Hi, I need you to start on a new six-rotor battery drone. The customers are regional grid operators, who buy by tender and fly cameras and laser scanners along power lines. We'd build about 200 a year. Crews rotate, so nobody should be able to put it together wrong. They set it up and change batteries in the field with gloves on, without tools or loose bits. Depots must be able to swap a damaged part with ordinary hand tools.

The tender asks for 1600 mm between opposite motor axes, 5 kg of payload and 30 minutes of loaded hover on a 44.4 V supply, which suits their chargers. Full thrust should be at least twice the loaded weight. Take-off mass must stay under 25 kg, and the target ready to fly, without payload, is 16.2 kg. Payloads bolt on with four M4 screws on a 50 mm square and hang up to 100 mm below that face. They take 12 V, battery voltage, CAN and a trigger line. For the van, the largest package must fit 800 x 700 x 400 mm, and anything long and thin can be up to 1.1 m. It works outdoors in showers, so aim for IP43 where the electronics and batteries sit. A fully loaded touchdown at 1.5 m/s mustn't bend anything, and the ground can slope 5° either way.

We're an ordinary light-equipment maker: a machine shop, sheet and tube work, plastics, printing, welding and electronics assembly, with outside suppliers for castings, forgings, extrusions, tooling and finishing. We don't laminate composites ourselves, but catalogue composite parts can be bought.

The designer's answer:

**What the brief asks of the structure**

I take 23.5 kg at take-off: 18.5 kg of aircraft and 5 kg of payload. That is 23.5 x 9.81 = 230 N, or 38 N a rotor in hover. Twice the weight asks for 77 N a rotor.

The hard landing governs the frame. Four feet share the mass, 5.9 kg each, and I count on no lift from the rotors.

**Design decisions**

1. **Arms that come off.** Fixed arms make a package over 1.7 m across. Arms hinged at the hub's edge and folded alongside it still need about 990 x 870 mm, against 800 x 700 allowed. Plug-in arms leave a hub with legs of about 690 x 610 x 316 mm. An arm with its propeller turned along it is about 920 mm long.

2. **The largest propellers that fit.** Neighbouring motors stand 800 mm apart, so 750 mm propellers leave 50 mm between discs. Ideal hover power goes with one over the diameter, so 600 mm propellers would need 25 % more. I buy balanced carbon ones, drilled to order.

3. **Direct drive.** A loaded hover takes about 1.3 N m at 2,400 rpm. The motor is rated at 1.6 N m and peaks at 3, so thrust peaks near 38 x 3 / 1.3 = 88 N. No reducer is needed. Lift passes through a screwed retainer into the lower of two 6802 bearings, and a wave washer takes up the play at the upper one. The speed controller hangs under the aluminium pod ring, which cools it. With one screw pattern for all, either propeller would bolt onto every motor, so each hand has its own from pod to propeller. The ring's screws stand 45 and 135° each side of the arm's line on anticlockwise pods, and 55 and 133° on clockwise ones. The motor's lie on circles of 38 and 42 mm, the propeller's on 23 and 26. At most one screw of a wrong part finds its hole; the others miss by 1.5 mm or more, and their play is 0.25 mm at most. Clockwise motors have two leads crossed in their plug, so any speed controller turns them the right way.

4. **Batteries inside the hub.** Two 12-cell, 16 Ah packs hold 2 x 44.4 x 16 = 1,421 Wh. At 2,400 W, 85 % of that lasts 30 minutes. They lie side by side on the lower deck. Hung under the belly, they would lengthen the legs by 87 mm and raise the drag moment at the skid joints from 38 to 59 N m, at a friction of 0.3. The payload would also sit lower.

5. **A box, not two loose plates.** At full thrust an arm brings 88 x 0.5 = 44 N m to its socket's mouth. I estimate 65 N m in the hard landing. Two 2 mm decks of 7075, 40 mm apart, take this as a force pair. Six bent webs between the sockets and two across the battery bay close them to a box. Laminated decks would be lighter, but we don't laminate.

6. **An arm joint that refuses the wrong arm.** A 34 mm spigot enters its socket by 45 mm and carries the bending. Two pins in the socket run in grooves and keep the motor upright. They stand 55° each side of the bottom for anticlockwise rotors and 75° for clockwise ones. A wrong arm stops 20 mm short. The M42 collar is captive and turned by hand. Its 18 mm lip ends 1 mm short of the tube, so its thread meets at least 12 mm from home, and the contacts only at 8.5 mm, after (12 - 8.5) / 1.5 = 2.3 turns. With a 7 mm lip the collar could slide back 12 mm, and an arm that was merely pushed in would get power. Power and throttle connect inside the spigot.

7. **Arm tubes soft enough for the hover.** The bought carbon tube tapers from 36 to 30 mm with a 1 mm wall. Its root section is 936 mm³, so 65 N m gives about 69 MPa. I estimate the arms' modes at 21 to 28.6 Hz, while the rotors hover at 35 Hz empty and 40 Hz loaded. A stiffer tube would bring the modes into the hover range. The rotors do pass through them when spooling up and down.

8. **Legs that are springs.** Each hoop is a 20 x 4 mm tube of 7075, held at two rubber-lined saddles 110 mm apart. A foot lies 275 mm outside its saddle and gives about 43 N/mm. At 1.5 m/s, F = 58 + √(58² + 43,000 x 5.9 x 1.5²) = 815 N, about 14 g. The stress is 815 x 275 / 684 = 330 MPa, against a yield of 480. A 2 mm wall would see about 405 MPa. The liners let the hoop rock, so its crown springs too and the saddles don't pry at the deck.

9. **A rigid payload mount.** Two 12 mm rails carry a 3 mm plate, with its lower face 132 mm above the floor. A 100 mm payload keeps 32 mm, of which the hard landing uses 815 / 43 = 19 mm, and 1.5 mm more until the skid joints reach the floor. There are no dampers, since a gimbal brings those that suit its own mass.

10. **Rain kept out without a ring of screws.** The canopy's skirt laps an upstand and squeezes a D seal radially. The skirt takes that as hoop tension, so two captive wing screws are enough. Foam seals the arm necks, sealant the shells' seam, and the hub drains round the rail hangers. The motors are open and the pods have drain slots.

**How the pieces are made, at 200 aircraft a year**

- Decks, tray, clamp plates and payload plate: laser-cut sheet, so a changed hole needs no tool.
- Webs: bent from 1.2 mm 5052, which takes a 1.2 mm inside radius; 7075-T6 would crack.
- Sockets, plugs, collars and motor pieces: turned, with milled flats, grooves and windows where needed.
- Saddles, caps, hangers, rail clamps and mast foot: milled 6061.
- Pods and tee halves: moulded in PA6-GF30. At 1,200 and 1,600 a year they repay tools, and need draft. The pod's mould has a core for each hand.
- Shells, belly cover and canopy: vacuum formed in ASA, which stands sunlight, then routed. Their walls lean so that they release.
- Hoops: bent soft just after quenching, with 40 mm straight between bends for the clamp, then aged. Skids, rails and mast: cut tube.
- Bought: propellers, arm tubes, stators, magnets, bearings, speed controllers, batteries, input guards, flight controller, radios, antennas, connectors, seals and fasteners.

**Wires**

- Each pack has its own 90 A anti-spark plug; together they match six motors at 30 A peak.
- Behind each plug a guard, an ideal diode for 80 V and 100 A, lets current out of the pack but not in. Without it a full pack at 50 V would drive over 100 A into an empty one at 40 V. At 0.5 mΩ it loses 27² x 0.0005 = 0.4 W in a hover. Since nothing can flow back, the speed controllers are set to let the rotors coast.
- The flight controller reads both packs, and is set to bar arming when they differ by more than 0.5 V.
- Each motor outlet has a 40 A fuse. Two power wires and a signal pair run inside each arm.
- A belly socket gives the payload 12 V, fused 44.4 V, CAN and a trigger line.

**Order of assembly**

1. Bolt saddles, sockets, webs and both decks together in a jig.
2. Drill and ream the 24 dowel holes through deck and socket together, clear the chips and press in the dowels. Only then fit electronics.
3. Close the shells, then fit the arm receptacles through the socket mouths.
4. Clamp on hoops, tees and skids. Lay the battery straps through the deck.
5. Fit the power board from below, plug it up and close the belly cover. Hang the payload mount and fit the antennas.
6. Build each motor onto the pod ring of its hand, try a propeller gauge of that hand on its bell, since either bell fits either base, and run it to see which way it turns. Bond and pin plug and pod to the tube in a jig that takes only the key grooves and pod screws of one hand, join them and lock the arm in.
7. Fit propellers, batteries and canopy.

**Service**

- In the field: six collars, two straps, two battery plugs and two wing screws, all by hand.
- In the depot: the board comes out through the belly, once batteries and payload mount are off. With the belly cover off, an arm receptacle is unplugged at the board, released through a plugged hole under its lobe and drawn out through its socket; the shells stay shut.

**Check against the brief**

The model below doesn't have the changes that this list still asks for: larger hoops and a stiffer deck, shorter signal contacts, stepped propeller bores and pilots, a second size of shaft and bearings, a TNC antenna jack, and mesh or foam behind the hub's gaps. They hold up its release, and so does the test of a half-turned collar.

- Wheelbase 1600 mm, 44.4 V, M4 on a 50 mm square, payload supplies: met.
- Payload 5 kg, hanging 100 mm: met, with about 11 mm left in a level hard landing. The payload then pulls with 5 x 4 x 815 / 23.5 = 694 N, which gives 347 x 52.5 / 96 = 190 MPa in the plate, against a yield of 276, and a sag of up to 4 mm out of those 11. On a slope to be tested.
- Twice the weight in thrust: met, 6 x 88 / 230 = 2.3.
- Under 25 kg at take-off: 23.5 kg by estimate, before the heavier legs and deck; to be weighed.
- 16.2 kg ready to fly: missed. I estimate 18.5 kg, partly because decks and legs are aluminium. These weigh about 2 kg in all, so carbon can't save the 2.3 kg, and the 1.5 m/s touchdown will make them heavier. Would the buyer accept it?
- 30 minutes loaded: 30 on paper with 15 % left in the packs. There is no slack beyond that, so heavier legs and a heavier deck will eat into the 15 %; to be tested.
- Van packages: met, about 690 x 610 x 316 mm and 920 mm.
- No tools, no loose bits: met for arms, batteries and canopy; the payload's own M4 screws still need a key, so the buyer must say whether crews change payloads in the field. Set-up and battery changes with gloves to be tested.
- Nothing put together wrong: met for the choice of arm, for whole motors and propellers, whose screws miss by 1.5 mm or more on the wrong hand, and for batteries, since the guards block current between a full and an empty pack and such a pair can't be armed. Missed for a propeller laid on upside down: it still fits and pulls less, so its upper side must be marked, and its bore and the shaft's pilot stepped to take it one way up only. Missed too for a bell of the wrong hand, which fits either base and takes the wrong propeller: the gauge catches it, but one hand needs a shaft and bearings of another size. The two whip antennas can be swapped on their equal SMA jacks, so one must change to TNC. An arm whose collar isn't screwed on gets no power, and its rotor stands still. Not yet shown for a half-turned collar: the contacts meet with 8.5 / 1.5 = 5.7 turns still to go, so the signal contacts must be shortened to meet only in the last turns, and a test must show that it can't shake loose and let the arm slide out in flight.
- Depot repair: met for motors, speed controllers, board, legs and skids. A damaged tube, plug or pod means changing the whole arm, since they are bonded. A damaged shell means cutting the sealed seam and sealing it again. A damaged deck or socket means changing the hub, since they are reamed together. Depots get decks, webs, sockets, antenna jacks, saddles and shells as one finished hub, and move the rest across with hand tools. The GNSS antenna's lead must be cut for this, and gets a new plug crimped on.
- 1.5 m/s touchdown: met level for the hoops, 330 MPa against 480. Without rotor lift, a 5° side slope leaves an estimated set of up to 0.2 mm in the lower deck, and with 5° both ways the hoops reach an estimated 530 MPa and yield: missed. The flight controller is therefore set to land at 0.5 m/s at most. A drop test must confirm this. Larger hoop tubes, far enough apart for the belly cover to drop between them, and a stiffer deck at the saddles must be worked out for 1.5 m/s; they add mass and jolt the arms harder.
- IP43: meant for the hub, to be tested. Its gaps round saddles, hangers and whip antennas are 0.9 mm, and a 1 mm wire must stay out, so they need foam behind them, or mesh at the hangers, where the hub drains, in case a piece sits off centre. Missed for the pods, which are open and drain, so the speed controllers in them are bought potted, with sealed sockets. They must hold IP43 themselves, with plugs in.
- Still open: the hoops pass 0.65 mm under the lower shell and press it in during a hard landing. Nothing shows yet that it springs back, so the larger hoops must hang clear of it. The battery bay takes only 4 mm more or less in pack length.

design.py (build123d, millimetres) builds the pieces and their assembly, and ends with product, the parts list, where each made piece names the folder of its shop programs. Its other words: bodies: what moves as one, the first standing still; joins: how the copies of a body hold; joints: a tree, each at 0 in the pose drawn; after: joints that move first; holds_by: the pair that keeps a setting, or hand, or load; cables: drawn only; order: each copy with the way it comes from, and how far; show: about six seconds of the product at work; comes_out: pulls right out; in_place: wound, tied or threaded where it sits; carries: the load of its use; yearly: how many are made in a year; spec: the ratings, loads, sizes and flows of such a product; drives: what moves each axis; tools: tool points with their payload; balances: it walks, flies, swims or balances; tolerances: datums, sizes and fits that matter, by piece. Part 1 of 3:

FILE: design.py
"""Six-rotor battery drone with plug-in arms. The nose points to -y; arms are numbered anticlockwise from +x."""

import functools
import math

from build123d import *


ALLOY, DECK_ALLOY, WEB_ALLOY, SHELL_PLASTIC, NYLON = "aluminium 6061-T6", "aluminium 7075-T6", "aluminium 5052-H32", "ASA", "PA6-GF30"

# ---- Layout
WHEELBASE, ARMS = 1600, 6
HANDS = ("CCW", "CW")  # how the rotors of the odd and the even arms turn
RISE, ARM_Z = 2.5, 199  # the arms' axes start at this height in the middle, and rise outward
MOUTH = 300  # from the middle to a socket's mouth, along the arm
BLADE_ANGLES = (3, 10, -5, -7, 3, -1)
CLEAR = {3: 3.4, 4: 4.5}  # clearance holes
CORE = {3: 2.5, 4: 3.3}  # tap drills

# ---- Decks, 7075 sheet here
DECK, SHEET, FLOOR_Z, DECK_GAP = 2, 1.5, 187, 40  # SHEET is for the tray and the formed pieces; FLOOR_Z is the top of the lower deck
DECK_R, DECK_SIDE, DECK_TIP_R = 201, 179.5, 27  # the upper deck is round; the lower one is a hexagon, DECK_SIDE from the middle to each side
SOCKET_RADII = (165, 194)
SOCKET_SCREWS = [(r, y) for r in SOCKET_RADII for y in (-14, 14)]
# The dowels carry the arm's moment into the decks. Decks and sockets are bolted up in a jig, whose six mandrels are keyed for the hands. Only then
# is each dowel's hole drilled and reamed, through a pilot in the deck and on into the solid socket, where it ends blind
DOWEL_D, DOWEL_L, DOWEL_Y, DOWEL_PILOT, DOWEL_DEPTH = 4, 6, {"CCW": 8, "CW": -8}, 3, 4.6
DOWEL_SEAT = DOWEL_D - 0.02
CABLE_WAY_R = 132
GROMMET, COAX_GROMMET, LEAD_GROMMET = (24, 20.5, 27), (8, 4, 11), (6, 2.5, 9)  # hole, bore and lip; the largest passes a motor's plug
BOARD_POST, SHELL_POST = (4.2, 8), (7.1, 10)  # shank and length of self-clinching M3 and M4 standoffs, of the hardened grade that 7075 needs
LEDGE_POST_L, KEEPER_POST_L = 22, 18  # the same M4 standoffs, on the upper deck
BOARD_POSTS = [(x * side, y) for x, y in ((66, -35), (66, 35), (27, 106)) for side in (-1, 1)]
BELLY_POSTS = [(x, y) for x in (-130, 130) for y in (-75, 75)]
LEDGE_POST_R, SHELL_HOLE = 180, 5  # the holes leave the shells room to grow
ROOF_Z, DECK_UNDER = FLOOR_Z + DECK_GAP + DECK, FLOOR_Z - DECK

# ---- Shear webs: bent channels that close the decks to a box. Six run from socket to socket, and two across the ends of the battery bay
WEB_T, WEB_BEND, WEB_FLANGE, WEB_HOLE, WEB_NUT = 1.2, 1.2, 13, 8, (4.2, 0.9, 6.3, 1.5)  # WEB_HOLE is measured from the web's back; the clinch nuts' shank and body
SIDE_WEB_R, SIDE_WEB_L, SIDE_WEB_SCREWS = 179, 150, (-69, -23, 23, 69)
CROSS_WEB_L, CROSS_WEB_SCREWS, WEB_NOTCH = 248, ((36, 90, 118), (62, 90, 118)), (30, 4.5)  # screws each side of the middle, below and above; the notches clear two grommets

SEAM_Z, SEAM_GAP, LOBE_END, LOBE_BLEND = 210, 0.1, 255, 85
SKIN, LEDGE_SKIN, POCKET_SKIN, BELLY_SKIN = 1.25, 1.05, 1.05, 1.35  # what forming leaves of the sheet
BEDDING = 0.1  # glue, sealant or play on a formed outer face
SHOULDER_Z = 238
# An upstand rises from the shoulder, inside the canopy's skirt. Its top is the ledge round the opening
LEDGE_Z, LEDGE_R, LEDGE_EDGE, UPSTAND_FOOT = FLOOR_Z + DECK_GAP + LEDGE_POST_L + LEDGE_SKIN, 172, 3, 1.5
UNDER_Z = FLOOR_Z - SHELL_POST[1] - BELLY_SKIN
# Each level: distance from the seam, waist radius, middle and radius of a lobe's tip
UPPER_LEVELS = [(0, 207, 255, 25), (8, 206.5, 255, 23.5), (15, 205.5, 255, 20), (21, 204, 253, 14.5), (25, 202, 243, 12), (27.2, 199.5, 216, 16), (SHOULDER_Z - SEAM_Z, 197, 190, 22)]
LOWER_LEVELS = [(0, 207, 255, 25), (8, 205.5, 255, 23.5), (15, 201, 255, 20), (21, 194, 252, 15), (25.5, 187, 241, 12), (29.5, 178, 220, 10), (32, 166, 194, 12), (SEAM_Z - UNDER_Z, 156, 183, 9)]
HATCH_R, COVER_R, COVER_EAR = 130, 135, 8  # the board comes out through the hatch
BELLY_Z, BELLY_R, COVER_Z = 154, 111, UNDER_Z - BEDDING
LEAD_WAY = (-212, 0, SHOULDER_Z - SKIN)  # the antenna's lead enters through the left lobe's roof
LOBE_SEAL, WINDOW_GAP, WINDOW_CORNER = (8, 3), 0.9, 2.1  # width and thickness of the foam round each neck; play round what passes the belly
ACCESS_D, ACCESS_AT, ACCESS_TILT = 6, (245, 27.1), 10  # a plugged hole under each lobe lets a key reach the receptacle's set screw: its radius and depth below the seam
RIM_GAP, SKIRT_H, SKIRT_DRAFT, SKIRT_LIP = 0.8, 9, 5, (2, 2.5)  # the skirt sheds rain outside the upstand; its flared lip, so wide and high, leads it over the gasket
CANOPY_Z, SKIRT_SLOPE = SHOULDER_Z + RIM_GAP, math.tan(math.radians(SKIRT_DRAFT))
DOME_R, DOME_H, CROWN = 194, 45, 53.3  # half an ellipse on the skirt, cut off at its flat crown
# The gasket lies round the upstand, and the skirt squeezes it radially by 30%. The skirt takes that as hoop tension, so the squeeze needs no screws along the sides
GASKET_W, GASKET_T, GASKET_SQUEEZE, GASKET_Z = 8, 6, 1.8, SHOULDER_Z + 5.5
GASKET_SUNK = 1.1  # it is drawn at its free size: so far into the upstand, and the rest of its squeeze into the skirt
UPSTAND_R = DOME_R - SKIN + (CANOPY_Z + SKIRT_H - GASKET_Z) * SKIRT_SLOPE - GASKET_T + GASKET_SQUEEZE  # at the gasket's middle
POCKET_Y, POCKET_W, POCKET_DRAFT, POCKET_EDGE, POCKET_GAP = 178, 28, 20, 2, 1  # the pockets' floors lie POCKET_GAP above the ledge, and drain outward
POCKET_FLOOR = LEDGE_Z + POCKET_GAP - CANOPY_Z
POCKET_Z = CANOPY_Z + POCKET_FLOOR + POCKET_SKIN + BEDDING
# The canopy lifts off. A captive wing screw in each pocket draws a keeper down on a post of the upper deck
KEEPER_D, KEEPER_T, KEEPER_PEG, KEEPER_TIP, KEEPER_WAY, WAVE_T = 24, 2.5, 8, 6.5, 1, 0.5  # KEEPER_WAY is the play of its peg in the ledge
KEEPER_L = POCKET_Z - FLOOR_Z - DECK_GAP - KEEPER_POST_L
KEEPER_OUTSIDE = [(KEEPER_TIP, -KEEPER_L), (KEEPER_PEG, -2), (KEEPER_PEG, 0), (KEEPER_D, 0), (KEEPER_D, KEEPER_T, 0.5)]
KEEPER_BORE = [(CLEAR[4], -KEEPER_L), (CLEAR[4], 0), (4, 0), (4, KEEPER_T)]  # its thread keeps the screw captive
WING, WING_COLLAR, WING_NECK, WING_THREAD, WING_PITCH = (22, 3.5, 16), (9, 3), 3, 6, 0.7
WING_GRIP = WAVE_T + KEEPER_T + KEEPER_L

# ---- Arm joint. Turned outlines are (diameter, z); a third number chamfers that corner. z = 0 is the socket's mouth.
SPIGOT_D, NECK_D, WAY_D, COLLAR_THREAD, COLLAR_PITCH = 34, 44, 30, 42, 1.5
SOCKET_L, SOCKET_DEPTH, SOCKET_WAIST, FLANGE_D, FLANGE_W, FLANGE_T = 139, 48, 33, 55, 38, 8
SOCKET_THROAT, SOCKET_TUBE, SOCKET_TUBE_Z = 36, 40, -95  # as stout as the decks allow, and stouter beyond them
FLANGES = [r - MOUTH for r in SOCKET_RADII]
NECK_Z, THREAD_L, RELIEF_D = (-52, -14), 11, 39.5
SEAL_Z, SEAL_CORD, SEAL_GROOVE = -19, 1.5, (36.3, 2.2)
# Two keys meet their flared grooves 20 mm from home, the collar its thread at 12 to 13 and the contacts at 8.5. They stand so many degrees
# each side of the bottom, so that an arm stops 20 mm short in a socket of the other hand, however it is rolled
KEY_ANGLE = {"CCW": 55, "CW": 75}
KEY_D, KEY_L, KEY_Z, KEY_TIP_R, KEY_GROOVE, KEY_FLARE = 4, 6, -27, 15.4, 4.1, (7, 4)
GROOVE_FLOOR_R = KEY_TIP_R - 0.3
# Both connectors seat on a land and are held and clocked by a set screw, so that they can be changed. The receptacle floats, and comes out
# through the socket's mouth with its lead, which draws a cord in for the new one
LAND, RECEPTACLE_Z, RECEPTACLE_PLAY, RECEPTACLE_NOSE, RECEPTACLE_SCREW_Z = 2, (-61, -47), 0.2, 24, -56
INSERT_D, INSERT_Z, INSERT_SCREW_Z, CONTACT_D, CONTACT_L, SET_SCREW_L = 28, (-35, -23), -29, 3.5, 9, 6
DECK_THREAD, DECK_HOLE = 7.6, 8.8  # depths of the M4 holes
SOCKET_OUTSIDE = [(FLANGE_D, -SOCKET_L), (FLANGE_D, FLANGES[0] + FLANGE_T / 2), (SOCKET_WAIST, FLANGES[0] + FLANGE_T / 2), (SOCKET_WAIST, FLANGES[1] - FLANGE_T / 2),
                  (FLANGE_D, FLANGES[1] - FLANGE_T / 2), (FLANGE_D, FLANGES[1] + FLANGE_T / 2), (SOCKET_THROAT, FLANGES[1] + FLANGE_T / 2), (SOCKET_THROAT, SOCKET_TUBE_Z), (SOCKET_TUBE, SOCKET_TUBE_Z),
                  (SOCKET_TUBE, NECK_Z[0]), (NECK_D, NECK_Z[0]), (NECK_D, NECK_Z[1], 0.5), (RELIEF_D, NECK_Z[1]), (RELIEF_D, -THREAD_L), (COLLAR_THREAD, -THREAD_L), (COLLAR_THREAD, 0, 1)]
SOCKET_BORE = [(WAY_D, -SOCKET_L), (WAY_D, RECEPTACLE_Z[0] - LAND), (WAY_D - LAND, RECEPTACLE_Z[0] - LAND), (WAY_D - LAND, RECEPTACLE_Z[0]), (WAY_D, RECEPTACLE_Z[0]),
               (WAY_D, -SOCKET_DEPTH, 0.5), (SPIGOT_D, -SOCKET_DEPTH), (SPIGOT_D, 0, 0.8)]
ARM_D, ARM_WALL, ARM_ROOT = (36, 30), 1, 22  # at the root and at the pod
# A pressed knurl sinks KNURL_SWELL into a diameter and stands as far above it. The plug's neck is turned under size, so that the collar's lip turns free over its knurl
NECK_KNURL_D, KNURL_SWELL = 35, 0.4
SPIGOT_L, SPIGOT_PLAY, SPIGOT_LEAD, PLUG_FLANGE, PLUG_NECK, TAIL_L = 45, 0.05, (2.5, 15), 3, NECK_KNURL_D - KNURL_SWELL, 45  # length and angle of the lead-in for the O-ring, as in ISO 3601-2
CROSS_PIN_D, CROSS_PIN_L, CROSS_PIN_Z = 3, 4, 46  # one each side, flush with the tube and clear of the wires
CONTACT_PITCH, CONTACT_UP = 5.5, 4.5
COLLAR_D, COLLAR_Z, COLLAR_LIP, PLUNGER_Z = 50, (-13, 24), 21, 6.5  # the lip ends 1 mm short of the tube, which stops the collar from sliding back
COLLAR_OUTSIDE = [(COLLAR_D, COLLAR_Z[0], 1), (COLLAR_D, 14), (44, COLLAR_Z[1])]
COLLAR_BORE = [(COLLAR_THREAD, COLLAR_Z[0], 0.3), (COLLAR_THREAD, -1), (COLLAR_THREAD + 0.4, -1), (COLLAR_THREAD + 0.4, PLUG_FLANGE), (NECK_KNURL_D + 0.3, PLUG_FLANGE),
               (NECK_KNURL_D + 0.3, COLLAR_LIP), (ARM_D[0] + 1, COLLAR_LIP), (ARM_D[0] + 1, COLLAR_Z[1])]

# ---- Arm and pod: a tapered carbon tube, bonded and pinned between the plug and a moulded pod
# The rotors run above the arms' modes. On the webbed hub these lie at 21 to 28.6 Hz; the rotors hover at 35 Hz empty and 40 loaded, and climb at up to 47.
# The next modes, the hub's roll and pitch, lie at 51 Hz and above, empty or with a payload on its dampers. The tube's wall and lay-up set this: a stiffer tube would ring in the hover.
ARM_L, ARM_END, GLUE_GAP = 415, 32, 0.1  # the last stretch is parallel
POD_R, POD_FLAT, POD_DEEP, POD_HIGH, POD_WALL, POD_DRAFT = 56.5, 33, 16, 20, 2.5, 0.8
POD_ALONG = (WHEELBASE / 2 + POD_HIGH * math.sin(math.radians(RISE))) / math.cos(math.radians(RISE))
ARM_TAPER, POD_STUB = ARM_L - ARM_END, POD_ALONG - MOUTH - ARM_ROOT - ARM_L
ARM_BORE, ARM_SLOPE = [d - 2 * ARM_WALL for d in ARM_D], (ARM_D[0] - ARM_D[1]) / 2 / ARM_TAPER
POD_SPIGOT_L, POD_WAY, POD_WAY_DRAFT, POD_PIN = 30, 22.4, 0.5, 12  # the way passes the speed controller's plug
POD_SPIGOT_D, POD_REACH = ARM_BORE[1] - 2 * GLUE_GAP, POD_STUB + POD_SPIGOT_L
ARM_PINS = [(CROSS_PIN_Z, ARM_D[0] / 2 - ARM_SLOPE * (CROSS_PIN_Z - ARM_ROOT)), (ARM_ROOT + ARM_L - POD_PIN, ARM_D[1] / 2)]  # z, and the tube's radius there
RIM_Z = ARM_Z + POD_ALONG * math.sin(math.radians(RISE)) + POD_HIGH * math.cos(math.radians(RISE))
POD_SCREW_R, BOSS_D, NUT_INSERT, INSERT_HOLE = 52, 7, (4, 6), 7.5
# Each hand has its own screws from pod to propeller, so that no ring, motor or propeller of the other hand can be screwed on. Either bell fits either base, so a gauge checks it. These are the ring's angles
POD_SCREWS = {"CCW": (45, 135, 225, 315), "CW": (55, 133, 227, 305)}
DRAIN_R, DRAIN, BUNG_L, BUNG_FLANGE, BUNG_GRIP = 20, (18, 4), 10, 2, 2
TAIL_D = [ARM_BORE[0] - 2 * GLUE_GAP - 2 * ARM_SLOPE * z for z in (0, TAIL_L)]
SPIGOT_TIP = SPIGOT_D - SPIGOT_PLAY - 2 * SPIGOT_LEAD[0] * math.tan(math.radians(SPIGOT_LEAD[1]))
PLUG_OUTSIDE = [(SPIGOT_TIP, -SPIGOT_L), (SPIGOT_D - SPIGOT_PLAY, SPIGOT_LEAD[0] - SPIGOT_L), (SPIGOT_D - SPIGOT_PLAY, 0), (RELIEF_D, 0), (RELIEF_D, PLUG_FLANGE), (PLUG_NECK, PLUG_FLANGE),
                (PLUG_NECK, ARM_ROOT), (TAIL_D[0], ARM_ROOT), (TAIL_D[1], ARM_ROOT + TAIL_L, 0.5)]
PLUG_BORE = [(INSERT_D, -SPIGOT_L, 0.3), (INSERT_D, INSERT_Z[1]), (INSERT_D - LAND, INSERT_Z[1]), (INSERT_D - LAND, INSERT_Z[1] + LAND), (WAY_D, INSERT_Z[1] + LAND), (WAY_D, ARM_ROOT + TAIL_L, 0.3)]

# ---- Pod ring and motor; z = 0 is the face that the motor stands on
RING_D, RING_WELL, RING_WALL, RING_TOP, RING_T, RING_SKIRT, RING_FLOOR = 118, 91, 1.5, 13, 2, 9, 3.5
RING_HUB_R, RING_SPOKE, RING_WINDOW_R, RING_CORNER, RING_GROOVE, RING_SINK = 23, 12, 44, 4.5, 2 * POD_R + 1, 9
MOTOR_Z = RIM_Z - RING_TOP + RING_T
MOTOR_PILOT, MOTOR_SCREW_R, CONTROLLER_SCREW_R = 26, {"CCW": 19, "CW": 21}, 29  # four M4 on a 38 or a 42 circle
RING_OUTSIDE = [(RING_D, -RING_FLOOR), (RING_D, RING_TOP, 1.2)]
RING_BORE = [(MOTOR_PILOT + 0.06, -RING_FLOOR), (MOTOR_PILOT + 0.06, 0, 0.3), (RING_WELL, 0), (RING_WELL, RING_TOP, 0.8)]
BEARING_BORE, BEARING_D, BEARING_W, BEARING_LAND, BEARINGS_Z = 15, 24, 5, 17.8, (2, 12)  # 6802
STATOR_D, STATOR_BORE, STACK_Z, STACK_H, SLOTS, POLES, AIR_GAP = 81, 58, 8, 8, 36, 42, 0.3
BASE_H, BASE_WINDOW, BASE_SPOKE, BASE_CORNER, BASE_THREAD = BEARINGS_Z[1] + BEARING_W, (14.5, 27), 8, 3.5, 8
BASE_OUTSIDE = [(MOTOR_PILOT, -1.5, 0.3), (MOTOR_PILOT, 0), (STATOR_BORE + 3, 0), (STATOR_BORE + 3, STACK_Z), (STATOR_BORE - 0.06, STACK_Z), (STATOR_BORE - 0.06, BASE_H, 0.5)]
FIXED_SEAT, FLOATING_SEAT = BEARING_D - 0.01, BEARING_D + 0.01  # the lower bearing is pressed in; the upper one slides on its wave washer
BASE_BORE = [(FIXED_SEAT, -1.5, 0.3), (FIXED_SEAT, BEARINGS_Z[0] + BEARING_W), (BEARING_D - 3, BEARINGS_Z[0] + BEARING_W), (BEARING_D - 3, BEARINGS_Z[1] - WAVE_T),
             (FLOATING_SEAT, BEARINGS_Z[1] - WAVE_T), (FLOATING_SEAT, BASE_H, 0.3)]
BELL_D, BELL_BORE, BELL_Z, MAGNET_H = 87, 85, (6, 22), 10
CAP_Z, CAP_WINDOW, CAP_SPOKE, CAP_CORNER, SEAT_D, SEAT_Z, SHAFT_HEAD = 19.5, (18, 39.5), 6, 4.5, 32, 29, (17, 2.5)
CAP_OUTSIDE = [(BEARING_LAND, BASE_H), (BEARING_LAND, CAP_Z), (BELL_BORE - 0.05, CAP_Z, 0.4), (BELL_BORE - 0.05, BELL_Z[1]), (BELL_D, BELL_Z[1]), (BELL_D, BELL_Z[1] + 1),
               (SEAT_D + 2, SEAT_Z - 4), (SEAT_D, SEAT_Z - 3), (SEAT_D, SEAT_Z, 0.3)]
CAP_BORE = [(BEARING_BORE - 0.03, BASE_H), (BEARING_BORE - 0.03, SEAT_Z - SHAFT_HEAD[1], 0.5), (SHAFT_HEAD[0] + 0.2, SEAT_Z - SHAFT_HEAD[1]), (SHAFT_HEAD[0] + 0.2, SEAT_Z)]
PROP_PILOT, PROP_SCREW_R, PILOT_H = 10, {"CCW": 11.5, "CW": 13}, 6  # four M3 on a 23 or a 26 circle
RETAINER_THREAD, RETAINER_PITCH, RETAINER_L, RETAINER_HEX, SHAFT_THREAD_Z, SHAFT_HOLLOW_Z = 12, 1, 16, 5, 18, 22
SHAFT_END = BEARINGS_Z[0] + 0.3
SHAFT_OUTSIDE = [(BEARING_BORE, SHAFT_END, 0.4), (BEARING_BORE, SEAT_Z - SHAFT_HEAD[1]), (SHAFT_HEAD[0], SEAT_Z - SHAFT_HEAD[1]), (SHAFT_HEAD[0], SEAT_Z - 0.2),
                 (PROP_PILOT - 0.06, SEAT_Z - 0.2), (PROP_PILOT - 0.06, SEAT_Z + PILOT_H, 0.6)]
RETAINER_HEAD, RETAINER_RELIEF, RETAINER_NECK = 22, 10.4, BEARINGS_Z[0] + 2  # the head clears the outer ring, and keeps the rotor on if a bearing breaks up
RETAINER_OUTSIDE = [(RETAINER_HEAD, 0), (RETAINER_HEAD, BEARINGS_Z[0] - 0.3), (BEARING_LAND, BEARINGS_Z[0] - 0.3), (BEARING_LAND, BEARINGS_Z[0]), (RETAINER_RELIEF, BEARINGS_Z[0]),
                    (RETAINER_RELIEF, RETAINER_NECK), (RETAINER_THREAD, RETAINER_NECK), (RETAINER_THREAD, RETAINER_L, 0.7)]
SPACER_BORE = BEARING_BORE + 0.2
CONTROLLER, HEAT_PLATE, PHASE_PLUG, POD_PLUG_L = (44, 34, 10), (56, 49, 2), (16, 8.4), 10

# ---- Propeller, 750 x 240: carbon over foam, bought balanced
PROP_HUB_D, PROP_HUB_H, TRAILING_EDGE, CAMBER, CLAMP_T = 36, 4.3, 0.9, 0.035, 2
BLADE_LIFT = 0.35  # share of the fall that lies above the hub, so that the blade's pull runs nearly straight into it
# Each section: radius, leading edge ahead of the axis, chord in plan, thickness, fall to the trailing edge
BLADE = [(6, 16, 32, 3.8, 0), (16, 16, 32, 3.8, 0), (27, 16, 32, 3.9, 0.4), (44, 17, 36, 4, 3.6), (66, 20, 49, 4.2, 12), (92, 23, 62, 4.2, 19), (120, 24, 65, 4.2, 20), (160, 25, 61, 4, 15),
         (205, 24, 55, 3.5, 10), (250, 22, 48, 3, 7.5), (295, 19, 41, 2.6, 5.5), (330, 16, 34, 2.2, 4), (355, 13, 29, 2, 3), (368, 10, 24, 1.8, 2.5), (375, 4, 15, 1.5, 1.5)]

# Hoops and skids are its springs, and are thick-walled 7075 tube
# The flight controller is set to land at 0.5 m/s at most
LEG_D, LEG_WALL, LEG_Y, HOOP_Z, LEG_BENDS = 20, 4, 146, 165, [(240, 22), (90, 68)]  # radius and angle, from the middle outward
LEG_RUN = 2 * LEG_D  # a straight between the bends, for the bender's clamp
SKID_D, SKID_WALL, SKID_L, SKID_X, SKID_CAP = 14, 1.5, 600, 330, (22, 36, 5)
SKID_Z = SKID_CAP[0] / 2
TEE_WALL, TEE_L, TEE_H, TEE_WEB, TEE_BOLT, TEE_BOSS, LEG_END, SPLIT = 2.5, 48, 37, 3.5, (16, 13), 10, 9, 0.5
LEG_SLOPE = math.radians(LEG_BENDS[0][1])
HOOP_FLAT = SKID_X - LEG_BENDS[0][0] * math.sin(LEG_SLOPE) - LEG_RUN * math.cos(LEG_SLOPE) - LEG_BENDS[1][0] * (1 - math.sin(LEG_SLOPE))
SADDLE_X, SADDLE_W, SADDLE_T, SADDLE_SCREW, SADDLE_EAR, SADDLE_THREAD = 55, 36, 14, 14.5, 9, 8
SADDLE_H = DECK_UNDER - HOOP_Z
# A rubber liner is stuck into each saddle and each cap. The hoop rocks in them, so that its crown springs too and the saddles don't pry the deck.
# The cap closes on the saddle, which sets their squeeze
LINER_W, LINER_T, LINER_SQUEEZE, LINER_GAP = 12, 2, 0.3, 2  # LINER_GAP lies between the ends of a pair
SADDLE_BED = LEG_D + 2 * (LINER_T - LINER_SQUEEZE)

# ---- Payload mount: 12 mm rails, 155 apart. It is rigid; a gimbal brings the dampers that suit its own mass
RAIL_D, RAIL_WALL, RAIL_L, RAIL_Y, RAIL_Z = 12, 1, 180, 77.5, 144
RAIL_SEAT = RAIL_D + 0.04
CLAMP_R, CLAMP_W, LUG_L, LUG_H, SLIT, PINCH_X = 9, 8, 17, 12, 2, 12.5
HANGER_X, HANGER_SCREW, HANGER_THREAD, CLAMP_X = 72, 5, 8, 42
HANGER_H = DECK_UNDER - RAIL_Z
TOE_T, TOE_REACH, TOE_END, TOE_SINK = 6, 13, 4.5, 6.8  # the plate is screwed under the clamps' toes, and is the lowest face
PAYLOAD_PLATE, PAYLOAD_HOLES, CLINCH_NUT = (100, 144, 3), 50, (5.4, 0.9, 7.9, 2)  # four M4 on a 50 square; the nuts' shank and body
PAYLOAD_Z = RAIL_Z - CLAMP_R - PAYLOAD_PLATE[2]

# ---- Antenna
MAST_ALONG, MAST_D, MAST_WALL, MAST_L, MAST_SUNK, ANTENNA_D, ANTENNA_H, ANTENNA_SEAT = 272, 6, 1, 53, 9, 55, 11, (30, 2, 10, 8)
FOOT_W, FOOT_WALL, FOOT_BOSS, FOOT_EAR, FOOT_PINCH, FOOT_SLIT = 12, 2.5, 42, 33, 29, 3
FOOT_WAY, FOOT_WAY_R, FOOT_WAY_DEEP = 4, (24, 35), 8  # the lead turns here, out of the mast toward the hub
FOOT_SEAT, MAST_HOLE_D = NECK_D + 0.06, MAST_D + 0.1
MAST_X = -(MAST_ALONG + FOOT_W / 2) * math.cos(math.radians(RISE)) + FOOT_BOSS * math.sin(math.radians(RISE))
MAST_Z = ARM_Z + (MAST_ALONG + FOOT_W / 2) * math.sin(math.radians(RISE)) + FOOT_BOSS * math.cos(math.radians(RISE)) - MAST_SUNK
ANTENNA_Z = MAST_Z + MAST_L
SEAT_OUTSIDE = [(ANTENNA_SEAT[2], -ANTENNA_SEAT[3], 0.5), (ANTENNA_SEAT[2], -ANTENNA_SEAT[1]), (ANTENNA_SEAT[0], -ANTENNA_SEAT[1], 0.5), (ANTENNA_SEAT[0], 0)]

# ---- Batteries and electronics
PACK, PACK_BOARD, PACK_GAP = (132, 193, 77), (90, 70, 10), 4  # the usual block of twelve 16 Ah pouch cells; its protection board lies in a case on top, under the dome's crown
STRAP_Y, STRAP = 50, (20, 1.2)
# The pads surround the heads of the hangers' screws and stand 2.35 above them; a touchdown at 1.5 m/s presses them in by 0.1
PAD, PAD_Y, PAD_SLOT = (260, 56, 4), 66, 8
PAD_FOAM = "firm closed-cell EVA foam, 60 Asker C, modulus 1.5 MPa"
EDGING_Y, EDGING_L, EDGING_WALL, EDGING_GRIP, BAY_CORNER = 48, 84, 1.5, 3, 10
BUFFER_L, BUFFER_H, BUFFER_T = 100, 25, 5  # the sponge on the cross webs takes up 4 mm of the packs' length, more or less
PACK_X, PACK_Z = PACK[0] + PACK_GAP / 2, FLOOR_Z + PAD[2]
BAY_X, BAY_Y, HAND_ROOM = PACK_X + 2 * EDGING_WALL, PACK[1] / 2 + BUFFER_T, 22  # HAND_ROOM is free beside and behind the battery plugs
BOARD_R, BOARD_T, TONGUE = 86, 1.6, (68, 130)
BOARD_Z = FLOOR_Z - BOARD_POST[1]
OUTLET_R, OUTLET, OUTLET_PLUG_L, PLUG_NOSE = 72, (18, 8.4, 20), 14, 8
OUTLET_ANGLES = [360 / ARMS * k for k in range(ARMS)] + [-90]  # six motors and the autopilot's harness
INLET_AT, INLET, INLET_PLUG_H, INLET_PITCH = (22, 121), (21, 10.5, 21), 28, 11
GUARD_AT, GUARD = (12, 86), (18, 26, 4)  # an ideal diode on each battery input keeps current from flowing back into a pack
OUTLET_PIN_R, OUTLET_PIN_HOLE, INLET_PIN_HOLE = OUTLET_R + 5, 2.8, 4.7
FUSE_R, FUSE_PITCH, FUSE_PIN_HOLE = 64.5, 30, 2.6  # a 10 x 32 cartridge on pins lies across the back of each motor outlet
AVIONICS_Y, TRAY, TRAY_POSTS, TRAY_POST_L, AUTOPILOT = -134, (100, 50), (86, 30), 10, (70, 44, 15)  # the tray is rigid, and the sensors are damped inside the autopilot
TRAY_Z = ROOF_Z + TRAY_POST_L
RADIO_AT, RADIO, BUZZER_AT = (78, 122), (42, 18, 11), (76, -120)
WHIP_AT, WHIP, BULKHEAD_L, BULKHEAD_HOLE = (151, 32), (10, 85), 11, 6.5  # both links' antennas point down from the lower deck, which is their ground plane
SMA_D, SMA_PITCH, SMA_NUT = 25.4 / 4, 25.4 / 36, (8, 2)  # SMA, 1/4-36 UNS
PAYLOAD_OUTLET_AT, PAYLOAD_OUTLET, PAYLOAD_PIN_PITCH = (0, -29), (10, 8.4, 12), 3
PAYLOAD_SOCKET_AT, PAYLOAD_SOCKET, PAYLOAD_THREAD = (-22, -95), (18, 12), (12, 1, 10)  # in the belly, ahead of the plate
HARNESS_Y, CLIP_AT, CLIP, LEAD_HIGH = -129, (148, 70), (14, 10, 8), 4.5

BASE = (Align.CENTER, Align.CENTER, Align.MIN)
HANG = (Align.CENTER, Align.CENTER, Align.MAX)


# ======== Outlines and bodies that several pieces share

def polar(r, degrees):
    return r * math.cos(math.radians(degrees)), r * math.sin(math.radians(degrees))


def broken(profile, bore=False):
    """A turned outline with its chamfers written out as points."""
    points = [Vector(p[0] / 2, p[1]) for p in profile]
    face = Vector(1 if bore else -1, 0)
    around, out = [points[0] + face, *points, points[-1] + face], []
    for k, p in enumerate(profile):
        out += [points[k] + (around[k + n] - points[k]).normalized() * p[2] for n in (0, 2)] if len(p) > 2 else [points[k]]
    return [(2 * p.X, p.Y) for p in out]


def half_section(outside, bore=None):
    """The sketch that a turned piece is revolved from."""
    inside = broken(bore, True) if bore else [(0, outside[0][1]), (0, outside[-1][1])]
    with BuildSketch(Plane.XZ, mode=Mode.PRIVATE) as section:
        Polygon(*[(d / 2, z) for d, z in broken(outside) + inside[::-1]], align=None)
    return section.sketch


def sleeve(d, bore, height, z=0):
    """A plain ring or tube."""
    with BuildPart(mode=Mode.PRIVATE) as ring:
        with BuildSketch(Plane.XY.offset(z)):
            Circle(d / 2)
            Circle(bore / 2, mode=Mode.SUBTRACT)
        extrude(amount=height)
    return ring.part


def tapped(d, thread, hole):
    """A blind tapped hole, down from z = 0."""
    with BuildPart(mode=Mode.PRIVATE) as cutter:
        Cylinder(d / 2, thread, align=HANG)
        Cylinder(CORE[d] / 2, hole, align=HANG)
    return cutter.part


def spoked_windows(radii, spoke, count, corner):
    """Windows between a hub and a rim; four spokes stand on the diagonals, six on the x axis."""
    with BuildSketch(mode=Mode.PRIVATE) as windows:
        Circle(radii[1])
        Circle(radii[0], mode=Mode.SUBTRACT)
        with PolarLocations(0, count // 2, 45 if count == 4 else 0, 180):
            Rectangle(3 * radii[1], spoke, mode=Mode.SUBTRACT)
        fillet([v for v in windows.vertices() if abs(v.Y) > 0.01], corner)
    return windows.sketch


def star(waist, tip_x, tip_r, blend):
    """A six-lobed outline of tangent arcs: round tips, hollow blends and a round waist."""
    reach, pitch, tip = waist + blend, 360 / ARMS, Vector(tip_x, 0)
    angle = math.degrees(math.acos((reach**2 + tip_x**2 - (tip_r + blend) ** 2) / (2 * reach * tip_x)))
    x, y, _ = tip + (Vector(polar(reach, angle)) - tip).normalized() * tip_r
    with BuildLine(mode=Mode.PRIVATE) as sector:
        ThreePointArc((x, -y), (tip_x + tip_r, 0), (x, y))
        RadiusArc((x, y), polar(waist, angle), blend)
        ThreePointArc(polar(waist, angle), polar(waist, pitch / 2), polar(waist, pitch - angle))
        RadiusArc(polar(waist, pitch - angle), Vector(x, -y).rotate(Axis.Z, pitch), blend)
    return Wire([edge.rotate(Axis.Z, pitch * k) for k in range(ARMS) for edge in sector.edges()])


def both_sides(x, y):
    return [(x * a, y * b) for a in (-1, 1) for b in (-1, 1)]


def round_about(r, count, start=0):
    return [polar(r, start + 360 * k / count) for k in range(count)]


def turned_to(k, point):
    """A point or direction of the first arm, on arm k."""
    return Vector(point).rotate(Axis.Z, 360 / ARMS * k)


DECK_SCREWS = [tuple(turned_to(k, p))[:2] for k in range(ARMS) for p in SOCKET_SCREWS]
ROOF_DOWELS, FLOOR_DOWELS = ([tuple(turned_to(k, (r, side * DOWEL_Y[HANDS[k % 2]])))[:2] for k in range(ARMS) for r in SOCKET_RADII] for side in (1, -1))
WEB_Z = FLOOR_Z + DECK_GAP / 2
ALONG_X = Rot(Z=90) * Rot(X=90)  # a piece's z along x, its y up
SIDE_WEBS = [Rot(Z=360 / ARMS * (k + 0.5)) * Pos(SIDE_WEB_R, 0, WEB_Z) * Rot(Z=180) * ALONG_X for k in range(ARMS)]
CROSS_WEBS = [Pos(0, side * BAY_Y, WEB_Z) * Rot(Z=side * 90) * ALONG_X for side in (-1, 1)]
SIDE_ROWS, CROSS_ROWS = [SIDE_WEB_SCREWS] * 2, [[side * x for x in row for side in (-1, 1)] for row in CROSS_WEB_SCREWS]  # along the lower and the upper flange
WEBS = [(place, SIDE_ROWS) for place in SIDE_WEBS] + [(place, CROSS_ROWS) for place in CROSS_WEBS]
FLOOR_WEB_SCREWS, ROOF_WEB_SCREWS = ([tuple((place * Pos(x, 0, WEB_HOLE)).position)[:2] for place, rows in WEBS for x in rows[upper]] for upper in (0, 1))
WEB_NOTCHES = [side * polar(CABLE_WAY_R, 360 / ARMS)[0] for side in (-1, 1)]
LEDGE_POSTS = round_about(LEDGE_POST_R, ARMS)
LOBE_POSTS = round_about(LEDGE_POST_R, 2)
POCKETS = [(0, -POCKET_Y), (0, POCKET_Y)]
ROOF_POSTS, FLOOR_POSTS = LEDGE_POSTS + POCKETS, BELLY_POSTS + LOBE_POSTS
CABLE_WAYS = [*round_about(CABLE_WAY_R, ARMS), (0, HARNESS_Y)]
SADDLES, HANGERS, CLAMPS = both_sides(SADDLE_X, LEG_Y), both_sides(HANGER_X, RAIL_Y), both_sides(CLAMP_X, RAIL_Y)
SADDLE_SCREWS = [(x, y + side * SADDLE_SCREW) for x, y in SADDLES for side in (-1, 1)]
PLATE_FEET = both_sides(CLAMP_X, RAIL_Y - TOE_REACH)
HANGER_SCREWS = [(x, y + side * HANGER_SCREW) for x, y in HANGERS for side in (-1, 1)]
TRAY_FEET = [(x, AVIONICS_Y + y) for x, y in both_sides(TRAY_POSTS[0] / 2, TRAY_POSTS[1] / 2)]
PAYLOAD_NUTS = both_sides(PAYLOAD_HOLES / 2, PAYLOAD_HOLES / 2)
WHIPS = [(side * WHIP_AT[0], WHIP_AT[1]) for side in (-1, 1)]
TEE_HOLES = [(-TEE_BOLT[0], TEE_BOLT[1]), (0, 0), (TEE_BOLT[0], TEE_BOLT[1])]
INLETS = [(side * INLET_AT[0], INLET_AT[1]) for side in (-1, 1)]
GUARDS = [(side * GUARD_AT[0], GUARD_AT[1]) for side in (-1, 1)]
RING_SCREWS = {hand: [polar(POD_SCREW_R, angle) for angle in angles] for hand, angles in POD_SCREWS.items()}
MOTOR_SCREWS, PROP_SCREWS = ({hand: round_about(r, 4, 45) for hand, r in radii.items()} for radii in (MOTOR_SCREW_R, PROP_SCREW_R))


# ======== Hub

def make_lower_deck():
    with BuildPart() as deck:
        with BuildSketch() as outline:
            RegularPolygon(DECK_SIDE, ARMS, major_radius=False)
            fillet(outline.vertices(), DECK_TIP_R)
            with Locations(*DECK_SCREWS):
                Circle(CLEAR[4] / 2, mode=Mode.SUBTRACT)
            with Locations(*FLOOR_WEB_SCREWS, *SADDLE_SCREWS, *HANGER_SCREWS):
                Circle(CLEAR[3] / 2, mode=Mode.SUBTRACT)
            for places, d in ((BOARD_POSTS, BOARD_POST[0]), (FLOOR_POSTS, SHELL_POST[0]), (CABLE_WAYS, GROMMET[0]), (FLOOR_DOWELS, DOWEL_SEAT), (WHIPS, BULKHEAD_HOLE)):
                with Locations(*places):
                    Circle(d / 2, mode=Mode.SUBTRACT)
            with Locations(*both_sides(PACK_X + STRAP[1] / 2, STRAP_Y)):
                SlotOverall(STRAP[0] + 4, 3, rotation=90, mode=Mode.SUBTRACT)
            with Locations(*INLETS):
                RectangleRounded(INLET[0] + 3, INLET[1] + 3, 2, mode=Mode.SUBTRACT)
            # Lightening windows under the packs
            RectangleRounded(76, 56, 14, mode=Mode.SUBTRACT)
            with GridLocations(184, 0, 2, 1):
                RectangleRounded(40, 56, 14, mode=Mode.SUBTRACT)
        extrude(amount=DECK)
    return deck.part


def make_upper_deck():
    with BuildPart() as deck:
        with BuildSketch():
            Circle(DECK_R)
            # The bay's sides are the packs' side stops; the notch behind it gives a hand room at the plugs
            with BuildSketch(mode=Mode.SUBTRACT) as bay:
                Rectangle(2 * BAY_X, 2 * BAY_Y)
                Rectangle(2 * (INLET_AT[0] + HAND_ROOM) + INLET[0], INLET_AT[1] + INLET[1] / 2 + HAND_ROOM, align=(Align.CENTER, Align.MIN))
                fillet(bay.vertices(), BAY_CORNER)
            with Locations(*DECK_SCREWS):
                Circle(CLEAR[4] / 2, mode=Mode.SUBTRACT)
            with Locations(*ROOF_WEB_SCREWS, *TRAY_FEET):
                Circle(CLEAR[3] / 2, mode=Mode.SUBTRACT)
            for places, d in ((ROOF_POSTS, SHELL_POST[0]), (ROOF_DOWELS, DOWEL_SEAT), (WHIPS, COAX_GROMMET[0])):
                with Locations(*places):
                    Circle(d / 2, mode=Mode.SUBTRACT)
            with Locations((0, HARNESS_Y - 8)):
                RectangleRounded(60, 36, 10, mode=Mode.SUBTRACT)
        extrude(amount=DECK)
    return deck.part


def channel(length, rows):
    """A web along x, with its back on z = 0 and y up; a row of clinch nuts is pressed into each flange."""
    with BuildPart(mode=Mode.PRIVATE) as web:
        with BuildSketch(Plane.YZ):
            RectangleRounded(DECK_GAP, 2 * WEB_FLANGE, WEB_BEND + WEB_T, align=(Align.CENTER, Align.MIN))
            with Locations((0, WEB_T)):
                RectangleRounded(DECK_GAP - 2 * WEB_T, 2 * WEB_FLANGE, WEB_BEND, align=(Align.CENTER, Align.MIN), mode=Mode.SUBTRACT)
            Rectangle(DECK_GAP, WEB_FLANGE, align=(Align.CENTER, Align.MIN), mode=Mode.INTERSECT)
        extrude(amount=length / 2, both=True)
        for row, way in zip(rows, (90, -90)):
            with Locations(*[Pos(x, 0, WEB_HOLE) * Rot(X=way) for x in row]):
                Cylinder(WEB_NUT[0] / 2, DECK_GAP, align=BASE, mode=Mode.SUBTRACT)
    return web.part


def make_side_web():
    with BuildPart() as web:
        add(channel(SIDE_WEB_L, SIDE_ROWS))
    return web.part


def web_notches():
    """Cut through the lower flange and its bend."""
    with BuildSketch(mode=Mode.PRIVATE) as notches:
        with Locations(*[(x, WEB_NOTCH[1] - DECK_GAP / 2) for x in WEB_NOTCHES]):
            RectangleRounded(WEB_NOTCH[0], DECK_GAP, 2, align=(Align.CENTER, Align.MAX))
    return notches.sketch


def make_cross_web():
    """Its back is the packs' end stop, and it carries their weight and the payload's out to the sockets."""
    with BuildPart() as web:
        add(channel(CROSS_WEB_L, CROSS_ROWS))
        extrude(web_notches(), WEB_FLANGE, mode=Mode.SUBTRACT)
    return web.part


@functools.cache
def hub_body(lower, inside=False):
    """A hub shell as a solid that stands on its seam, or the room inside it."""
    levels, skin = (LOWER_LEVELS, BELLY_SKIN * inside) if lower else (UPPER_LEVELS, SKIN * inside)
    top, outlines = levels[-1][0], []
    for z, waist, tip_x, tip_r in levels:
        side, down = skin * math.sqrt(1 - (z / top) ** 2), skin * z / top
        outlines.append(Pos(Z=z - down) * star(waist - side, tip_x, tip_r - side, LOBE_BLEND + side))
    with BuildPart(mode=Mode.PRIVATE) as body:
        add(Solid.make_loft(outlines))
        if not lower:
            add(upstand(inside))
    return body.part


def upstand(inside):
    """The drafted drum on the upper shell, parallel to the canopy's skirt; its rounded foot runs out into the shoulder."""
    wall, brim = SKIN * inside, UPSTAND_R + 2 * UPSTAND_FOOT + SKIN
    foot, top = (Vector(UPSTAND_R - wall + (GASKET_Z - z) * SKIRT_SLOPE, z - SEAM_Z) for z in (SHOULDER_Z - wall, LEDGE_Z - LEDGE_SKIN * inside))
    with BuildPart(mode=Mode.PRIVATE) as drum:
        with BuildSketch(Plane.XZ) as section:
            Polygon((0, foot.Y - SKIN), (brim, foot.Y - SKIN), (brim, foot.Y), foot, top, (0, top.Y), align=None)
            fillet(section.vertices().sort_by_distance(foot)[0], UPSTAND_FOOT + wall)
            fillet(section.vertices().sort_by_distance(top)[0], LEDGE_EDGE - wall)
        revolve(axis=Axis.Z)
    return drum.part

def lobe_ends():
    with BuildSketch(mode=Mode.PRIVATE) as ends:
        with PolarLocations(LOBE_END, ARMS):
            Rectangle(40, 70, align=(Align.MIN, Align.CENTER))
    return ends.sketch


def bay_opening():
    """Round, but for two tongues of the ledge that guide the keepers."""
    with BuildSketch(mode=Mode.PRIVATE) as opening:
        Circle(LEDGE_R - 6)
        with Locations(*POCKETS):
            Circle(POCKET_W / 2 + SHEET + 6, mode=Mode.SUBTRACT)
        offset(amount=6)
    return opening.sketch


LEDGE_HOLES = [(LEDGE_POSTS, SHELL_HOLE), (POCKETS, KEEPER_PEG + KEEPER_WAY), ([LEAD_WAY[:2]], LEAD_GROMMET[0])]
ACCESS_HOLES = [Rot(Z=360 / ARMS * k) * Pos(ACCESS_AT[0], 0, ACCESS_AT[1]) * Rot(Y=ACCESS_TILT) for k in range(ARMS)]  # square to the shell
UNDERSIDE_HOLES = [(FLOOR_POSTS, SHELL_HOLE), ([(x, -y) for x, y in WHIPS], WHIP[0] + 2 * WINDOW_GAP)]


def make_upper_shell():
    with BuildPart() as shell:
        add(hub_body(lower=False))
        add(hub_body(lower=False, inside=True), mode=Mode.SUBTRACT)
        with BuildSketch():
            add([lobe_ends(), bay_opening()])
            for places, d in LEDGE_HOLES:
                with Locations(*places):
                    Circle(d / 2)
        extrude(amount=50, both=True, mode=Mode.SUBTRACT)
    return shell.part


def underside_windows():
    """The hatch, with a bay for the board's tongue, and the saddles' windows; seen belly up."""
    with BuildSketch(mode=Mode.PRIVATE) as windows:
        Circle(HATCH_R)
        RectangleRounded(TONGUE[0] + 3, TONGUE[1] + 1.5, 5.5, align=(Align.CENTER, Align.MAX))
        with Locations(*SADDLES):
            RectangleRounded(SADDLE_T + 2 * WINDOW_GAP, SADDLE_W + 2 * WINDOW_GAP, WINDOW_CORNER)
    return windows.sketch


def make_lower_shell():
    """Drawn belly up, as it is formed. Its rim is trimmed short, since each shell seats on its own deck; a bead of sealant fills the seam."""
    with BuildPart() as shell:
        add(hub_body(lower=True))
        add(hub_body(lower=True, inside=True), mode=Mode.SUBTRACT)
        split(bisect_by=Plane.XY.offset(SEAM_GAP))
        with BuildSketch():
            add([lobe_ends(), underside_windows()])
            for places, d in UNDERSIDE_HOLES:
                with Locations(*places):
                    Circle(d / 2)
        extrude(amount=40, both=True, mode=Mode.SUBTRACT)
        with Locations(*ACCESS_HOLES):
            Cylinder(ACCESS_D / 2, ACCESS_D, mode=Mode.SUBTRACT)
    return shell.part


def bowl(wall):
    """The room in the belly cover, grown by a wall."""
    with BuildPart(mode=Mode.PRIVATE) as body:
        Cone(HATCH_R + 1.4 * wall, BELLY_R + 0.4 * wall, COVER_Z - BELLY_Z - BELLY_SKIN + wall, align=BASE)
        fillet(body.edges().group_by(Axis.Z)[-1], 6 + wall)
    return body.part


def cover_outline():
    with BuildSketch(mode=Mode.PRIVATE) as outline:
        Circle(COVER_R)
        RectangleRounded(*(2 * (v + COVER_EAR) for v in BELLY_POSTS[-1]), COVER_EAR)
        fillet([v for v in outline.vertices() if abs(Vector(v).length - COVER_R) < 0.01 and abs(v.Y) > 1], 10)
    return outline.sketch


def cover_windows():
    """The play round the rails' hangers drains the hub."""
    with BuildSketch(mode=Mode.PRIVATE) as windows:
        with Locations(*HANGERS):
            RectangleRounded(CLAMP_W + 2 * WINDOW_GAP, 2 * (CLAMP_R + WINDOW_GAP), WINDOW_CORNER)
        with Locations((PAYLOAD_SOCKET_AT[0], -PAYLOAD_SOCKET_AT[1])):
            Circle(PAYLOAD_THREAD[0] / 2 + 0.1)
    return windows.sketch


def make_belly_cover():
    """Drawn belly up. Once the payload mount is off, it drops between the legs and lays open the board, its plugs and its fuses."""
    with BuildPart() as cover:
        extrude(cover_outline(), BELLY_SKIN)
        add(bowl(BELLY_SKIN))
        add(bowl(0), mode=Mode.SUBTRACT)
        with BuildSketch():
            add(cover_windows())
            with Locations(*BELLY_POSTS):
                Circle(SHELL_HOLE / 2)
        extrude(amount=30, mode=Mode.SUBTRACT)
    return cover.part


def canopy_body(inset=0):
    """The dome with its skirt and its two pockets, as a solid; with an inset, the room inside it."""
    r, (flare, lip) = DOME_R - inset, SKIRT_LIP
    waist = r + (SKIRT_H - lip) * SKIRT_SLOPE
    with BuildPart(mode=Mode.PRIVATE) as dome:
        with BuildSketch(Plane.XZ):
            with Locations((0, SKIRT_H)):
                Ellipse(r, DOME_H - inset)
                Rectangle(DOME_R, CROWN - SKIRT_H - inset, align=(Align.MIN, Align.MIN), mode=Mode.INTERSECT)
            Polygon((0, 0), (waist + flare, 0), (waist, lip), (r, SKIRT_H), (0, SKIRT_H), align=None)
        revolve(axis=Axis.Z)
        floor = POCKET_FLOOR + POCKET_SKIN
        for side in (1, -1):
            for z in (POCKET_FLOOR if inset else floor, CROWN):
                with BuildSketch(Plane.XY.offset(z)), Locations((0, side * (POCKET_Y + 20))):
                    SlotCenterToCenter(40, POCKET_W + 2 * inset + 2 * (z - floor) * math.tan(math.radians(POCKET_DRAFT)), rotation=90)
            loft(mode=Mode.SUBTRACT)
        fillet(dome.edges().filter_by(GeomType.BSPLINE).filter_by(lambda edge: not edge.is_interior), POCKET_EDGE - inset)
    return dome.part


def make_canopy():
    with BuildPart() as canopy:
        add(canopy_body())
        add(canopy_body(SKIN), mode=Mode.SUBTRACT)
        with BuildSketch(Plane.XY.offset(POCKET_FLOOR)), Locations(*POCKETS):
            Circle(KEEPER_PEG / 2 + BEDDING)
        extrude(amount=SHEET, mode=Mode.SUBTRACT)
    return canopy.part


def make_keeper():
    """Its flange spreads the wing screw's load over the pocket's thin floor; its coned peg finds the post, and sets the canopy's height."""
    with BuildPart() as keeper:
        revolve(half_section(KEEPER_OUTSIDE, KEEPER_BORE).faces(), Axis.Z)
    return keeper.part


def make_battery_pad():
    with BuildPart() as pad:
        with BuildSketch():
            RectangleRounded(PAD[0], PAD[1], 4)
            with Locations((-HANGER_X, RAIL_Y - PAD_Y), (HANGER_X, RAIL_Y - PAD_Y)):
                SlotCenterToCenter(2 * HANGER_SCREW, PAD_SLOT, rotation=90, mode=Mode.SUBTRACT)
        extrude(amount=PAD[2])
    return pad.part


def make_autopilot_tray():
    with BuildPart() as tray:
        with BuildSketch():
            RectangleRounded(*TRAY, 7)
            with GridLocations(*TRAY_POSTS, 2, 2):
                Circle(CLEAR[3] / 2, mode=Mode.SUBTRACT)
            with Locations((0, HARNESS_Y - AVIONICS_Y - 4)):
                RectangleRounded(40, 24, 6, mode=Mode.SUBTRACT)
        extrude(amount=SHEET)
    return tray.part


def make_power_board():
    """The bare distribution board; its parts face the belly."""
    with BuildPart() as board:
        with BuildSketch() as outline:
            Circle(BOARD_R)
            Rectangle(*TONGUE, align=(Align.CENTER, Align.MIN))
            fillet([v for v in outline.vertices() if v.Y > 1], 4)
            with Locations(*BOARD_POSTS):
                Circle(1.6, mode=Mode.SUBTRACT)
            with Locations(*INLETS), GridLocations(INLET_PITCH, 0, 2, 1):
                Circle(INLET_PIN_HOLE / 2, mode=Mode.SUBTRACT)
            with PolarLocations(OUTLET_PIN_R, ARMS), GridLocations(0, 2 * CONTACT_PITCH, 1, 2):
                Circle(OUTLET_PIN_HOLE / 2, mode=Mode.SUBTRACT)
            with PolarLocations(FUSE_R, ARMS), GridLocations(0, FUSE_PITCH, 1, 2):
                Circle(FUSE_PIN_HOLE / 2, mode=Mode.SUBTRACT)
        extrude(amount=BOARD_T)
    return board.part


# ======== Arm joint; +x of these pieces points down

def on_arm(k, along=MOUTH):
    """A place on the axis of arm k, with z outward."""
    return Rot(Z=360 / ARMS * k) * Pos(Z=ARM_Z) * Rot(Y=90 - RISE) * Pos(Z=along)


def radial(z, r=0):
    """A place whose z points straight out from the arm's axis, along +x."""
    return Pos(r, 0, z) * Rot(Y=90)


def key_places(hand):
    return [Rot(Z=side * KEY_ANGLE[hand]) for side in (-1, 1)]


SOCKET_FLATS = ((FLOOR_Z + DECK_GAP, 0), (FLOOR_Z, 180))  # the height of each, and the way it looks


def dowel_places(hand):
    return [on_arm(0).inverse() * Pos(r, 0, z) * Rot(X=way) * Pos(Y=DOWEL_Y[hand]) for z, way in SOCKET_FLATS for r in SOCKET_RADII]


def arm_socket(hand):
    level, span = on_arm(0).inverse(), FLANGES[1] - FLANGES[0] + FLANGE_T + 6
    with BuildPart(mode=Mode.PRIVATE) as socket:
        revolve(half_section(SOCKET_OUTSIDE, SOCKET_BORE).faces(), Axis.Z)
        with Locations((0, 0, SEAL_Z)):
            Cylinder(SEAL_GROOVE[0] / 2, SEAL_GROOVE[1], mode=Mode.SUBTRACT)
        # The flanges are milled to lie between the level decks
        for z, way in SOCKET_FLATS:
            with Locations(level * Pos(MOUTH + sum(FLANGES) / 2, 0, z) * Rot(X=way)):
                Box(span, FLANGE_D, 20, align=BASE, mode=Mode.SUBTRACT)
            with Locations(*[level * Pos(r, y, z) * Rot(X=way) for r, y in SOCKET_SCREWS]):
                add(tapped(4, DECK_THREAD, DECK_HOLE), mode=Mode.SUBTRACT)
        with Locations(*dowel_places(hand)):
            Hole(DOWEL_SEAT / 2, DOWEL_DEPTH)
            with Locations((0, 0, -DOWEL_DEPTH)):
                Cone(0, DOWEL_SEAT / 2 - 0.1, 0.3 * (DOWEL_SEAT - 0.2), align=HANG, mode=Mode.SUBTRACT)
        with Locations(*[(0, side * (FLANGE_W / 2 + 10), sum(FLANGES) / 2) for side in (-1, 1)]):
            Box(FLANGE_D, 20, span, mode=Mode.SUBTRACT)
        with Locations(*[place * radial(KEY_Z) for place in key_places(hand)]):
            Cylinder(KEY_D / 2 - 0.01, NECK_D, align=BASE, mode=Mode.SUBTRACT)
        with Locations(radial(RECEPTACLE_SCREW_Z)):
            Cylinder(1.5, SOCKET_TUBE, align=BASE, mode=Mode.SUBTRACT)
    return socket.part


def make_arm_socket_ccw():
    with BuildPart() as socket:
        add(arm_socket("CCW"))
    return socket.part


def make_arm_socket_cw():
    with BuildPart() as socket:
        add(arm_socket("CW"))
    return socket.part


def key_groove():
    """Runs along x from the spigot's end."""
    (mouth, flare), length = KEY_FLARE, SPIGOT_L + KEY_Z + 1
    with BuildSketch(mode=Mode.PRIVATE) as groove:
        Circle(mouth / 2)
        Rectangle(mouth, mouth, align=(Align.MAX, Align.CENTER), mode=Mode.INTERSECT)
        Polygon((0, -mouth / 2), (flare, -KEY_GROOVE / 2), (flare, KEY_GROOVE / 2), (0, mouth / 2), align=None)
        SlotCenterPoint((length / 2, 0), (length, 0), KEY_GROOVE)
    return groove.sketch


GROOVE_PLANE = Plane(origin=(GROOVE_FLOOR_R, 0, -SPIGOT_L), x_dir=(0, 0, 1), z_dir=(1, 0, 0))


def arm_plug(hand):
    with BuildPart(mode=Mode.PRIVATE) as plug:
        revolve(half_section(PLUG_OUTSIDE, PLUG_BORE).faces(), Axis.Z)
        for place in key_places(hand):
            extrude(place * GROOVE_PLANE.location * key_groove(), KEY_L, mode=Mode.SUBTRACT)
        with Locations(radial(INSERT_SCREW_Z)):
            Cylinder(1.5, SPIGOT_D, align=BASE, mode=Mode.SUBTRACT)
        with Locations((0, 0, CROSS_PIN_Z)):
            Cylinder(CROSS_PIN_D / 2 - 0.01, ARM_D[0], rotation=(90, 0, 0), mode=Mode.SUBTRACT)
    return plug.part


def make_arm_plug_ccw():
    with BuildPart() as plug:
        add(arm_plug("CCW"))
    return plug.part


def make_arm_plug_cw():
    with BuildPart() as plug:
        add(arm_plug("CW"))
    return plug.part


def make_collar():
    """A knurled union nut, captive between the plug's flange and the arm. It can't slide back, so that only its thread closes the contacts."""
    with BuildPart() as collar:
        revolve(half_section(COLLAR_OUTSIDE, COLLAR_BORE).faces(), Axis.Z)
        with Locations(radial(PLUNGER_Z)):
            Cylinder(1.5, COLLAR_D, align=BASE, mode=Mode.SUBTRACT)
    return collar.part


# ======== Pod; its stub points along -x, and its rim is slanted so that it ends up level

POD_RIM = Pos(Z=POD_HIGH) * Rot(Y=RISE)


def pod_body(inset=0):
    """The motor pod as a solid; with an inset, the room inside it."""
    r, top = POD_R - inset, POD_HIGH + 5
    lean = top * math.tan(math.radians(POD_DRAFT)) * (1 if inset else -1)
    with BuildPart(mode=Mode.PRIVATE) as pod:
        with BuildSketch(Plane.XZ):
            with BuildLine():
                Polyline((POD_FLAT, inset - POD_DEEP), (0, inset - POD_DEEP), (0, top), (r + lean, top), (r, 0))
                Spline((r, 0), (POD_FLAT, inset - POD_DEEP), tangents=((-0.1, -1), (-1, 0)))
            make_face()
        revolve(axis=Axis.Z)
        if not inset:
            split(bisect_by=Plane(POD_RIM), keep=Keep.BOTTOM)
    return pod.part


def pod_outside():
    """The stub runs straight out of the pod, and ends in a spigot for the tube."""
    with BuildPart(mode=Mode.PRIVATE) as body:
        with BuildSketch():
            Polygon((-POD_REACH, 0), (-POD_REACH, POD_SPIGOT_D / 2 - 0.4), (1.5 - POD_REACH, POD_SPIGOT_D / 2), (-POD_STUB, POD_SPIGOT_D / 2), (-POD_STUB, ARM_D[1] / 2),
                    (-POD_FLAT - 4, ARM_D[1] / 2), (-POD_FLAT - 4, 0), align=None)
        revolve(axis=Axis.X)
        add(pod_body())
    return body.part


def pod_way(past=30):
    """The cable way through the stub, run on past the spigot's end."""
    length, slope = POD_REACH - POD_FLAT - 5, math.tan(math.radians(POD_WAY_DRAFT))
    with BuildPart(mode=Mode.PRIVATE) as way:
        with Locations(Pos(X=-POD_REACH - past) * Rot(Y=90)):
            Cone(POD_WAY / 2 + past * slope, POD_WAY / 2 - length * slope, past + length, align=BASE)
    return way.part


def pod_screws(hand, r=POD_SCREW_R):
    return [Rot(Z=angle) * Pos(r, 0) for angle in POD_SCREWS[hand]]
